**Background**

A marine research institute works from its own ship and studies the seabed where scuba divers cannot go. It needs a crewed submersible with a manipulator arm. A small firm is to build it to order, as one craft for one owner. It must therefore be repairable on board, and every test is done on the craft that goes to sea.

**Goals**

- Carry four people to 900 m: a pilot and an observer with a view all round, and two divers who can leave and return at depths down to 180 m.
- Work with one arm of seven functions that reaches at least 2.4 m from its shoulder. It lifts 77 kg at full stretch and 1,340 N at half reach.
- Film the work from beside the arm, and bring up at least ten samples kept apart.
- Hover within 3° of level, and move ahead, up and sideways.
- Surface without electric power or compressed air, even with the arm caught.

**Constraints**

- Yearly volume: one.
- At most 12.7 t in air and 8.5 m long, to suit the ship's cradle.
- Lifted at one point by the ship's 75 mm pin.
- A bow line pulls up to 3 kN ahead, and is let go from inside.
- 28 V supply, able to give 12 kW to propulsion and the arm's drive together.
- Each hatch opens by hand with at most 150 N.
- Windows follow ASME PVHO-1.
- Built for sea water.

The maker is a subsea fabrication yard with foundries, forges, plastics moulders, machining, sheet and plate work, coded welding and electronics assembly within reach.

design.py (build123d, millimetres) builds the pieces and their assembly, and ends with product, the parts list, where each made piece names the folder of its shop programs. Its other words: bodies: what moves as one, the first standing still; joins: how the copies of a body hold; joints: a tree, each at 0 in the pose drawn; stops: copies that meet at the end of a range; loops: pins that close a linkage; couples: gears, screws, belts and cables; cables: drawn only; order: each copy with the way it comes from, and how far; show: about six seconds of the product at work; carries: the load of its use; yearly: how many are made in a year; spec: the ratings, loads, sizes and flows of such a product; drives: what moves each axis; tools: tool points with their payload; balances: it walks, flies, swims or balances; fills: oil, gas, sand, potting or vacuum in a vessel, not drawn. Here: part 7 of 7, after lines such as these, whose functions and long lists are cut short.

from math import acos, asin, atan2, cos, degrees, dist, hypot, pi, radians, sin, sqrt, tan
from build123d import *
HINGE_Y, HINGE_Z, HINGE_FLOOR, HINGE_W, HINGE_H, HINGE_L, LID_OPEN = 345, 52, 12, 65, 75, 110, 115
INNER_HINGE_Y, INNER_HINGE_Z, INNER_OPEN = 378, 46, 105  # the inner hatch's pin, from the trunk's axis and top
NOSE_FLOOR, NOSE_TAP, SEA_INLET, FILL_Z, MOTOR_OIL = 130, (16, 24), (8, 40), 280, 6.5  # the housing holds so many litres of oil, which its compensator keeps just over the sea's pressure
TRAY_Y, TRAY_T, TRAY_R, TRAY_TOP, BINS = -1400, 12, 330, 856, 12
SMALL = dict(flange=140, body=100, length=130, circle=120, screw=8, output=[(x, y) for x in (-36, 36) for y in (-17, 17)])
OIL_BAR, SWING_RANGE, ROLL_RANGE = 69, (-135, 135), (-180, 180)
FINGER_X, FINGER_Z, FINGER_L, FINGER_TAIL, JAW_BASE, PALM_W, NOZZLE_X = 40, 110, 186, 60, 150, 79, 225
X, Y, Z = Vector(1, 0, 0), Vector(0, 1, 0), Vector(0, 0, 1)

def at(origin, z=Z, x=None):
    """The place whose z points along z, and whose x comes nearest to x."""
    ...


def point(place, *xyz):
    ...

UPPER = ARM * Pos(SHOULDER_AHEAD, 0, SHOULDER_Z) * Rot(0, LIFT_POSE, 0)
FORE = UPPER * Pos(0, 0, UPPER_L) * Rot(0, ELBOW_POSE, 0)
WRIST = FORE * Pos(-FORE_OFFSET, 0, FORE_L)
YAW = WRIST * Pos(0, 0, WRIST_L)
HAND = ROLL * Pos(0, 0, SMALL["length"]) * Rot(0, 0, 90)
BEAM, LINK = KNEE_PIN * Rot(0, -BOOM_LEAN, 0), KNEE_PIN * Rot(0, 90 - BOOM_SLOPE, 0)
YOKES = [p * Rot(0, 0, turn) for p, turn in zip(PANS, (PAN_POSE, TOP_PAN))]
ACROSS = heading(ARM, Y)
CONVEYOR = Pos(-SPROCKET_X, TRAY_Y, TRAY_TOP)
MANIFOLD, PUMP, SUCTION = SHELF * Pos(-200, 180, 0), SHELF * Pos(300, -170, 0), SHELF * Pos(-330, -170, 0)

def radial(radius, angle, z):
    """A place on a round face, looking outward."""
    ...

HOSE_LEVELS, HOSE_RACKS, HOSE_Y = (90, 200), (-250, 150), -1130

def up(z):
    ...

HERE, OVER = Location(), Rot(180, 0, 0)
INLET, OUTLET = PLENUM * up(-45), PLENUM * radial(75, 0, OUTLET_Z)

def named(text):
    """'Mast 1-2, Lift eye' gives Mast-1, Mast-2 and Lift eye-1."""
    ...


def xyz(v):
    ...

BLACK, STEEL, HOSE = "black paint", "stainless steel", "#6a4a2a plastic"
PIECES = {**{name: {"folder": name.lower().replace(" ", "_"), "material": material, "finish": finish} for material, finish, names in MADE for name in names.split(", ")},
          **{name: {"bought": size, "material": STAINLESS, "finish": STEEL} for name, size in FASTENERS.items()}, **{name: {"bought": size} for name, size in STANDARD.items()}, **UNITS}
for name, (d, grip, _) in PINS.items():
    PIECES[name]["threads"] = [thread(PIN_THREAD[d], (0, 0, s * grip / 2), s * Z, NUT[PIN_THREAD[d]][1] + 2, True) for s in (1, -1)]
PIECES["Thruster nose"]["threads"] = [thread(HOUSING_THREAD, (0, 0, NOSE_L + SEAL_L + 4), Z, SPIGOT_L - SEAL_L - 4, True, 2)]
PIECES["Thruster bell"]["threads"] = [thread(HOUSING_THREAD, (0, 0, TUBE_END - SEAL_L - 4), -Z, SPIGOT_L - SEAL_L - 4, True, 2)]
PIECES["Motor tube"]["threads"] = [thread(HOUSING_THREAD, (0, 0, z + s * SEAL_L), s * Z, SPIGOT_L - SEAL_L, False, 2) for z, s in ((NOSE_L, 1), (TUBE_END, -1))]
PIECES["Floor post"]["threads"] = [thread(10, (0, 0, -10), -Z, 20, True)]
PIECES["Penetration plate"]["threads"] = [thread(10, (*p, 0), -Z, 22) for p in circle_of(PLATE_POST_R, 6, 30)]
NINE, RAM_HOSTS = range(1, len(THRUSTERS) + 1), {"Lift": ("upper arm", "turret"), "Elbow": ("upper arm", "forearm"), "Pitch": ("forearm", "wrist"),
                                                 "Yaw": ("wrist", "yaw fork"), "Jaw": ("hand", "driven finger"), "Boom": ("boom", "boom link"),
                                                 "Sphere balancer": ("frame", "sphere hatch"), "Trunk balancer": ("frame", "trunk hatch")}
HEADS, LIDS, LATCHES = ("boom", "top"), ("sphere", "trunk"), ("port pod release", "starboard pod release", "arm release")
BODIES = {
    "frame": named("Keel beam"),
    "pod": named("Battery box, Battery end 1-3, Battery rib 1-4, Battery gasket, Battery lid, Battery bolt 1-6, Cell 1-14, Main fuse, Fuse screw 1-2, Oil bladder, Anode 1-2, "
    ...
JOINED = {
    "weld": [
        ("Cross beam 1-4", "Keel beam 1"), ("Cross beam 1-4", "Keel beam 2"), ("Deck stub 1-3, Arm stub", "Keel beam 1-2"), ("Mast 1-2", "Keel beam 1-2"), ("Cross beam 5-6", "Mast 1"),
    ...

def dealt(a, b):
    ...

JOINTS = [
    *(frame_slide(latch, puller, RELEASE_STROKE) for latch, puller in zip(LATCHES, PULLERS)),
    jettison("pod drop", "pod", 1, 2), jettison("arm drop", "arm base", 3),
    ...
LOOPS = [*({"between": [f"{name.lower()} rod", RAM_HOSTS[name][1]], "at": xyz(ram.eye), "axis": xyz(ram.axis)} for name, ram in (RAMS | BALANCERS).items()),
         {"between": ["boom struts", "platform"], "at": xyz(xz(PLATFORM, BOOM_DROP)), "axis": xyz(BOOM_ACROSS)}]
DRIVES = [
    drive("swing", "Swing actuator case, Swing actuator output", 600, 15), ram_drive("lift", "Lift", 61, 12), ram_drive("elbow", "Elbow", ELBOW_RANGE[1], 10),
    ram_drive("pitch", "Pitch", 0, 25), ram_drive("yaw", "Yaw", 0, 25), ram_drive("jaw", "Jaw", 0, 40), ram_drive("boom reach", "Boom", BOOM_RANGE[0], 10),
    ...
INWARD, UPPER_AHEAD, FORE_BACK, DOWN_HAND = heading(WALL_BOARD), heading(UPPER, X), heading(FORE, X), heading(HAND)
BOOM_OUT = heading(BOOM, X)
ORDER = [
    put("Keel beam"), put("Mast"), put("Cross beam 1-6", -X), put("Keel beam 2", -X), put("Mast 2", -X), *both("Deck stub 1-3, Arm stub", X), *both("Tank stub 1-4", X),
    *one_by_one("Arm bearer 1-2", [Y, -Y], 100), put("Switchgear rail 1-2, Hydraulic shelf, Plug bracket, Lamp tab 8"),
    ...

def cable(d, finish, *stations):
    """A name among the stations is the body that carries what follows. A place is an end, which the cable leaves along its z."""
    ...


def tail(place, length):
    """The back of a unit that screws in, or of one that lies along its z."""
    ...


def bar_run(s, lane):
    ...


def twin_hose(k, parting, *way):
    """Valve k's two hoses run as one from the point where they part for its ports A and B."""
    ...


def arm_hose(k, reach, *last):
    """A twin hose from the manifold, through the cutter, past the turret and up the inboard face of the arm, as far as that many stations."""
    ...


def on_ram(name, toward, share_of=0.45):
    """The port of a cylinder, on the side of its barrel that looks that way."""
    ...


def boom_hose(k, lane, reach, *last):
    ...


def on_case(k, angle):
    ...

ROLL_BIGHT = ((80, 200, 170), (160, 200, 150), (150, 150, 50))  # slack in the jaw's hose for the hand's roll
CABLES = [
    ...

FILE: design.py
    *arm_hose(2, 6, point(UPPER, 70, 115, 680), point(UPPER, 135, 50, 740), *on_ram("Elbow", UPPER_AHEAD)),
    *arm_hose(3, 9, point(FORE, -60, 125, 420), point(FORE, 0, 55, 460), *on_ram("Pitch", FORE_BACK)), *arm_hose(4, 11, point(WRIST, 0, 175, 195), *on_ram("Yaw", ACROSS, 0.55)),
    *arm_hose(5, 12, on_case(1, 90)), *arm_hose(6, 12, *(point(YAW, *p) for p in ROLL_BIGHT), "hand", point(HAND, 110, 10, -90), *on_ram("Jaw", -DOWN_HAND, 0.32)),
    *boom_hose(11, 1, 2, (1130, -1020, 2080), on_case(2, 225)), *boom_hose(12, 2, 4, point(BEAM, -150, -130, 520), point(BEAM, -190, -50, 370), *on_ram("Boom", -BOOM_OUT)),
    *boom_hose(13, 3, 7, on_case(3, 270)), *boom_hose(14, 4, 7, "boom yoke", point(YOKES[0], -170, 130, 110), point(YOKES[0], -220, 40, 190), on_case(5, 180)),
    *(hose for k, lane, last in ((8, 1, [(-950, -1300, 2880), on_case(4, 90)]), (9, 2, [(-1000, -1250, 2980), "top yoke", point(YOKES[1], -190, -60, 300), on_case(6, 180)]))
      for hose in twin_hose(k, (-380 + 20 * lane, -400, 620), (-480 - 20 * lane, -330, 700), (-520, 300, 1090 - 14 * lane), (-505, 800 - 15 * lane, 1150),
                            (-500, 900 - 15 * lane, 1400), *bar_run(-1, 4 + lane)[3:], *last)),
    *twin_hose(7, (-60, -680, 650), (-70, -720, 780), (-350, -1020, 880), CONVEYOR * radial(SMALL["body"] / 2, 60, 60)),
    *twin_hose(10, (-270, -405, 640), (-340, -430, 770), (-380, -620, 820), SUCTION * at((0, 0, 176), Z)),

    cable(76, HOSE, "hand", tail(HAND * Pos(NOZZLE_X, 0), 40), "wrist", (-1075, -1680, 1650), "forearm", (-1010, -1540, 2110),
        (-860, -1480, 2220), "upper arm", (-705, -1430, 2000), (-730, -1380, 1620),
          "frame", (-850, -1300, 1260), (-700, -1160, 1070), *((x, HOSE_Y, TRAY_TOP + HOSE_LEVELS[1]) for x in (HOSE_RACKS[0] - 90, HOSE_RACKS[0], 0, HOSE_RACKS[1])),
          (330, -1160, 1110), (470, -1290, 1280), (570, -1460, 1330), INLET * OVER),
    cable(51, HOSE, OUTLET * up(60),
        *((x, HOSE_Y, TRAY_TOP + HOSE_LEVELS[0]) for x in (HOSE_RACKS[1] + 100, *HOSE_RACKS[::-1], -520)),
          (-800, -1060, 880), (-830, -930, 690), SUCTION * at((-200, 0, 91), -X)),
]

SHOWN = ("swing", "lift", "elbow", "pitch", "yaw", "roll", "jaw", "boom swing", "boom reach", "boom pan", "boom tilt", "top pan", "top tilt", "conveyor", "basket lid")
SHOW = [(0.9, 0, 30, 65, 0, 0, 0, 10, 0, 0, 60, 15, 0, 0, 0, LID_OPEN), (1.0, 15, 66, 80, 12, 12, 90, 32, -20, -20, 110, 35, -25, 4, 0, LID_OPEN),
        (0.4, 15, 66, 80, 12, 12, 90, 4, -20, -20, 110, 35, -25, 4, 0, LID_OPEN), (0.9, 30, 10, 68, 5, 0, 30, 4, -25, -10, 100, 25, 10, -10, 44, LID_OPEN),
        (0.8, 80, 4, 68, 25, 0, 0, 4, -25, -5, 90, 20, 35, 0, 87, LID_OPEN), (0.6, 80, 19, 58, 33, 0, 0, 4, -25, -5, 90, 20, 35, 0, 87, LID_OPEN),
        (0.4, 80, 19, 58, 33, 0, 0, 32, -25, -5, 90, 20, 35, 0, 87, LID_OPEN), (0.5, 80, 4, 68, 25, 0, 0, 10, -25, -5, 90, 20, 35, 0, 87, LID_OPEN),
        (0.8, 0, 10, 50, 0, 0, 0, 0, 0, 0, 30, 10, 0, 0, 87, 0)]

product = {
    "name": "Research submersible",
    "yearly": 1,
    "pieces": PIECES,
    "bodies": BODIES,
    "joins": [[a, b, how] for how, rows in JOINED.items() for row in rows for a, b in dealt(*row)],
    "joints": JOINTS,
    "loops": LOOPS,
    "couples": [{"follows": "second finger", "drive": "jaw", "ratio": 1, "between": named("Geared finger 2, Driven finger")},
                {"follows": "idler", "drive": "conveyor", "between": named("Idler sprocket, Drive sprocket"), "belt": "Bin chain-1"}],
    "stops": [*({"joint": f"{lid} hatch", "at": LID_OPEN, "between": named(f"Hatch arm {k}, Hatch bracket {k}")} for k, lid in enumerate(LIDS, 1)),
              {"joint": "basket lid", "at": LID_OPEN, "between": named("Lid arm, Hinge bracket")},
              {"joint": "inner hatch", "at": INNER_OPEN, "between": named("Inner hatch, Inner hatch lug")}],
    "drives": DRIVES,
    "tools": [{"on": "Palm disc-1", "at": xyz(point(HAND, 0, 0, FINGER_Z + FINGER_L - 30)), "payload_kg": 77}],
    "balances": True,
    "cables": CABLES,
    "order": ORDER,
    "show": [{"move": {**dict(zip(SHOWN, values)), **{f"propeller {k}": 180 * n for k in NINE}}, "seconds": seconds} for n, (seconds, *values) in enumerate(SHOW, 1)],
    "carries": [{"on": named(piece), "newtons": load} for piece, load in (("Seat shell 1-2", 1800), ("Bench 1-2", 1800), ("Basket floor", 1340))],
    "fills": [{"in": f"Motor tube-{k}", "of": "mineral oil", "litres": MOTOR_OIL} for k in NINE],
    "spec": {"size": [7500, None, None], "grams": 12700000, "volts": 28, "watts": 12000, "ip": 68,
             "loads": [{"in": "Manifold-1", "bar": OIL_BAR}, {"on": "Palm disc-1", "newtons": 1340, "way": [0, 0, -1]}]},
}
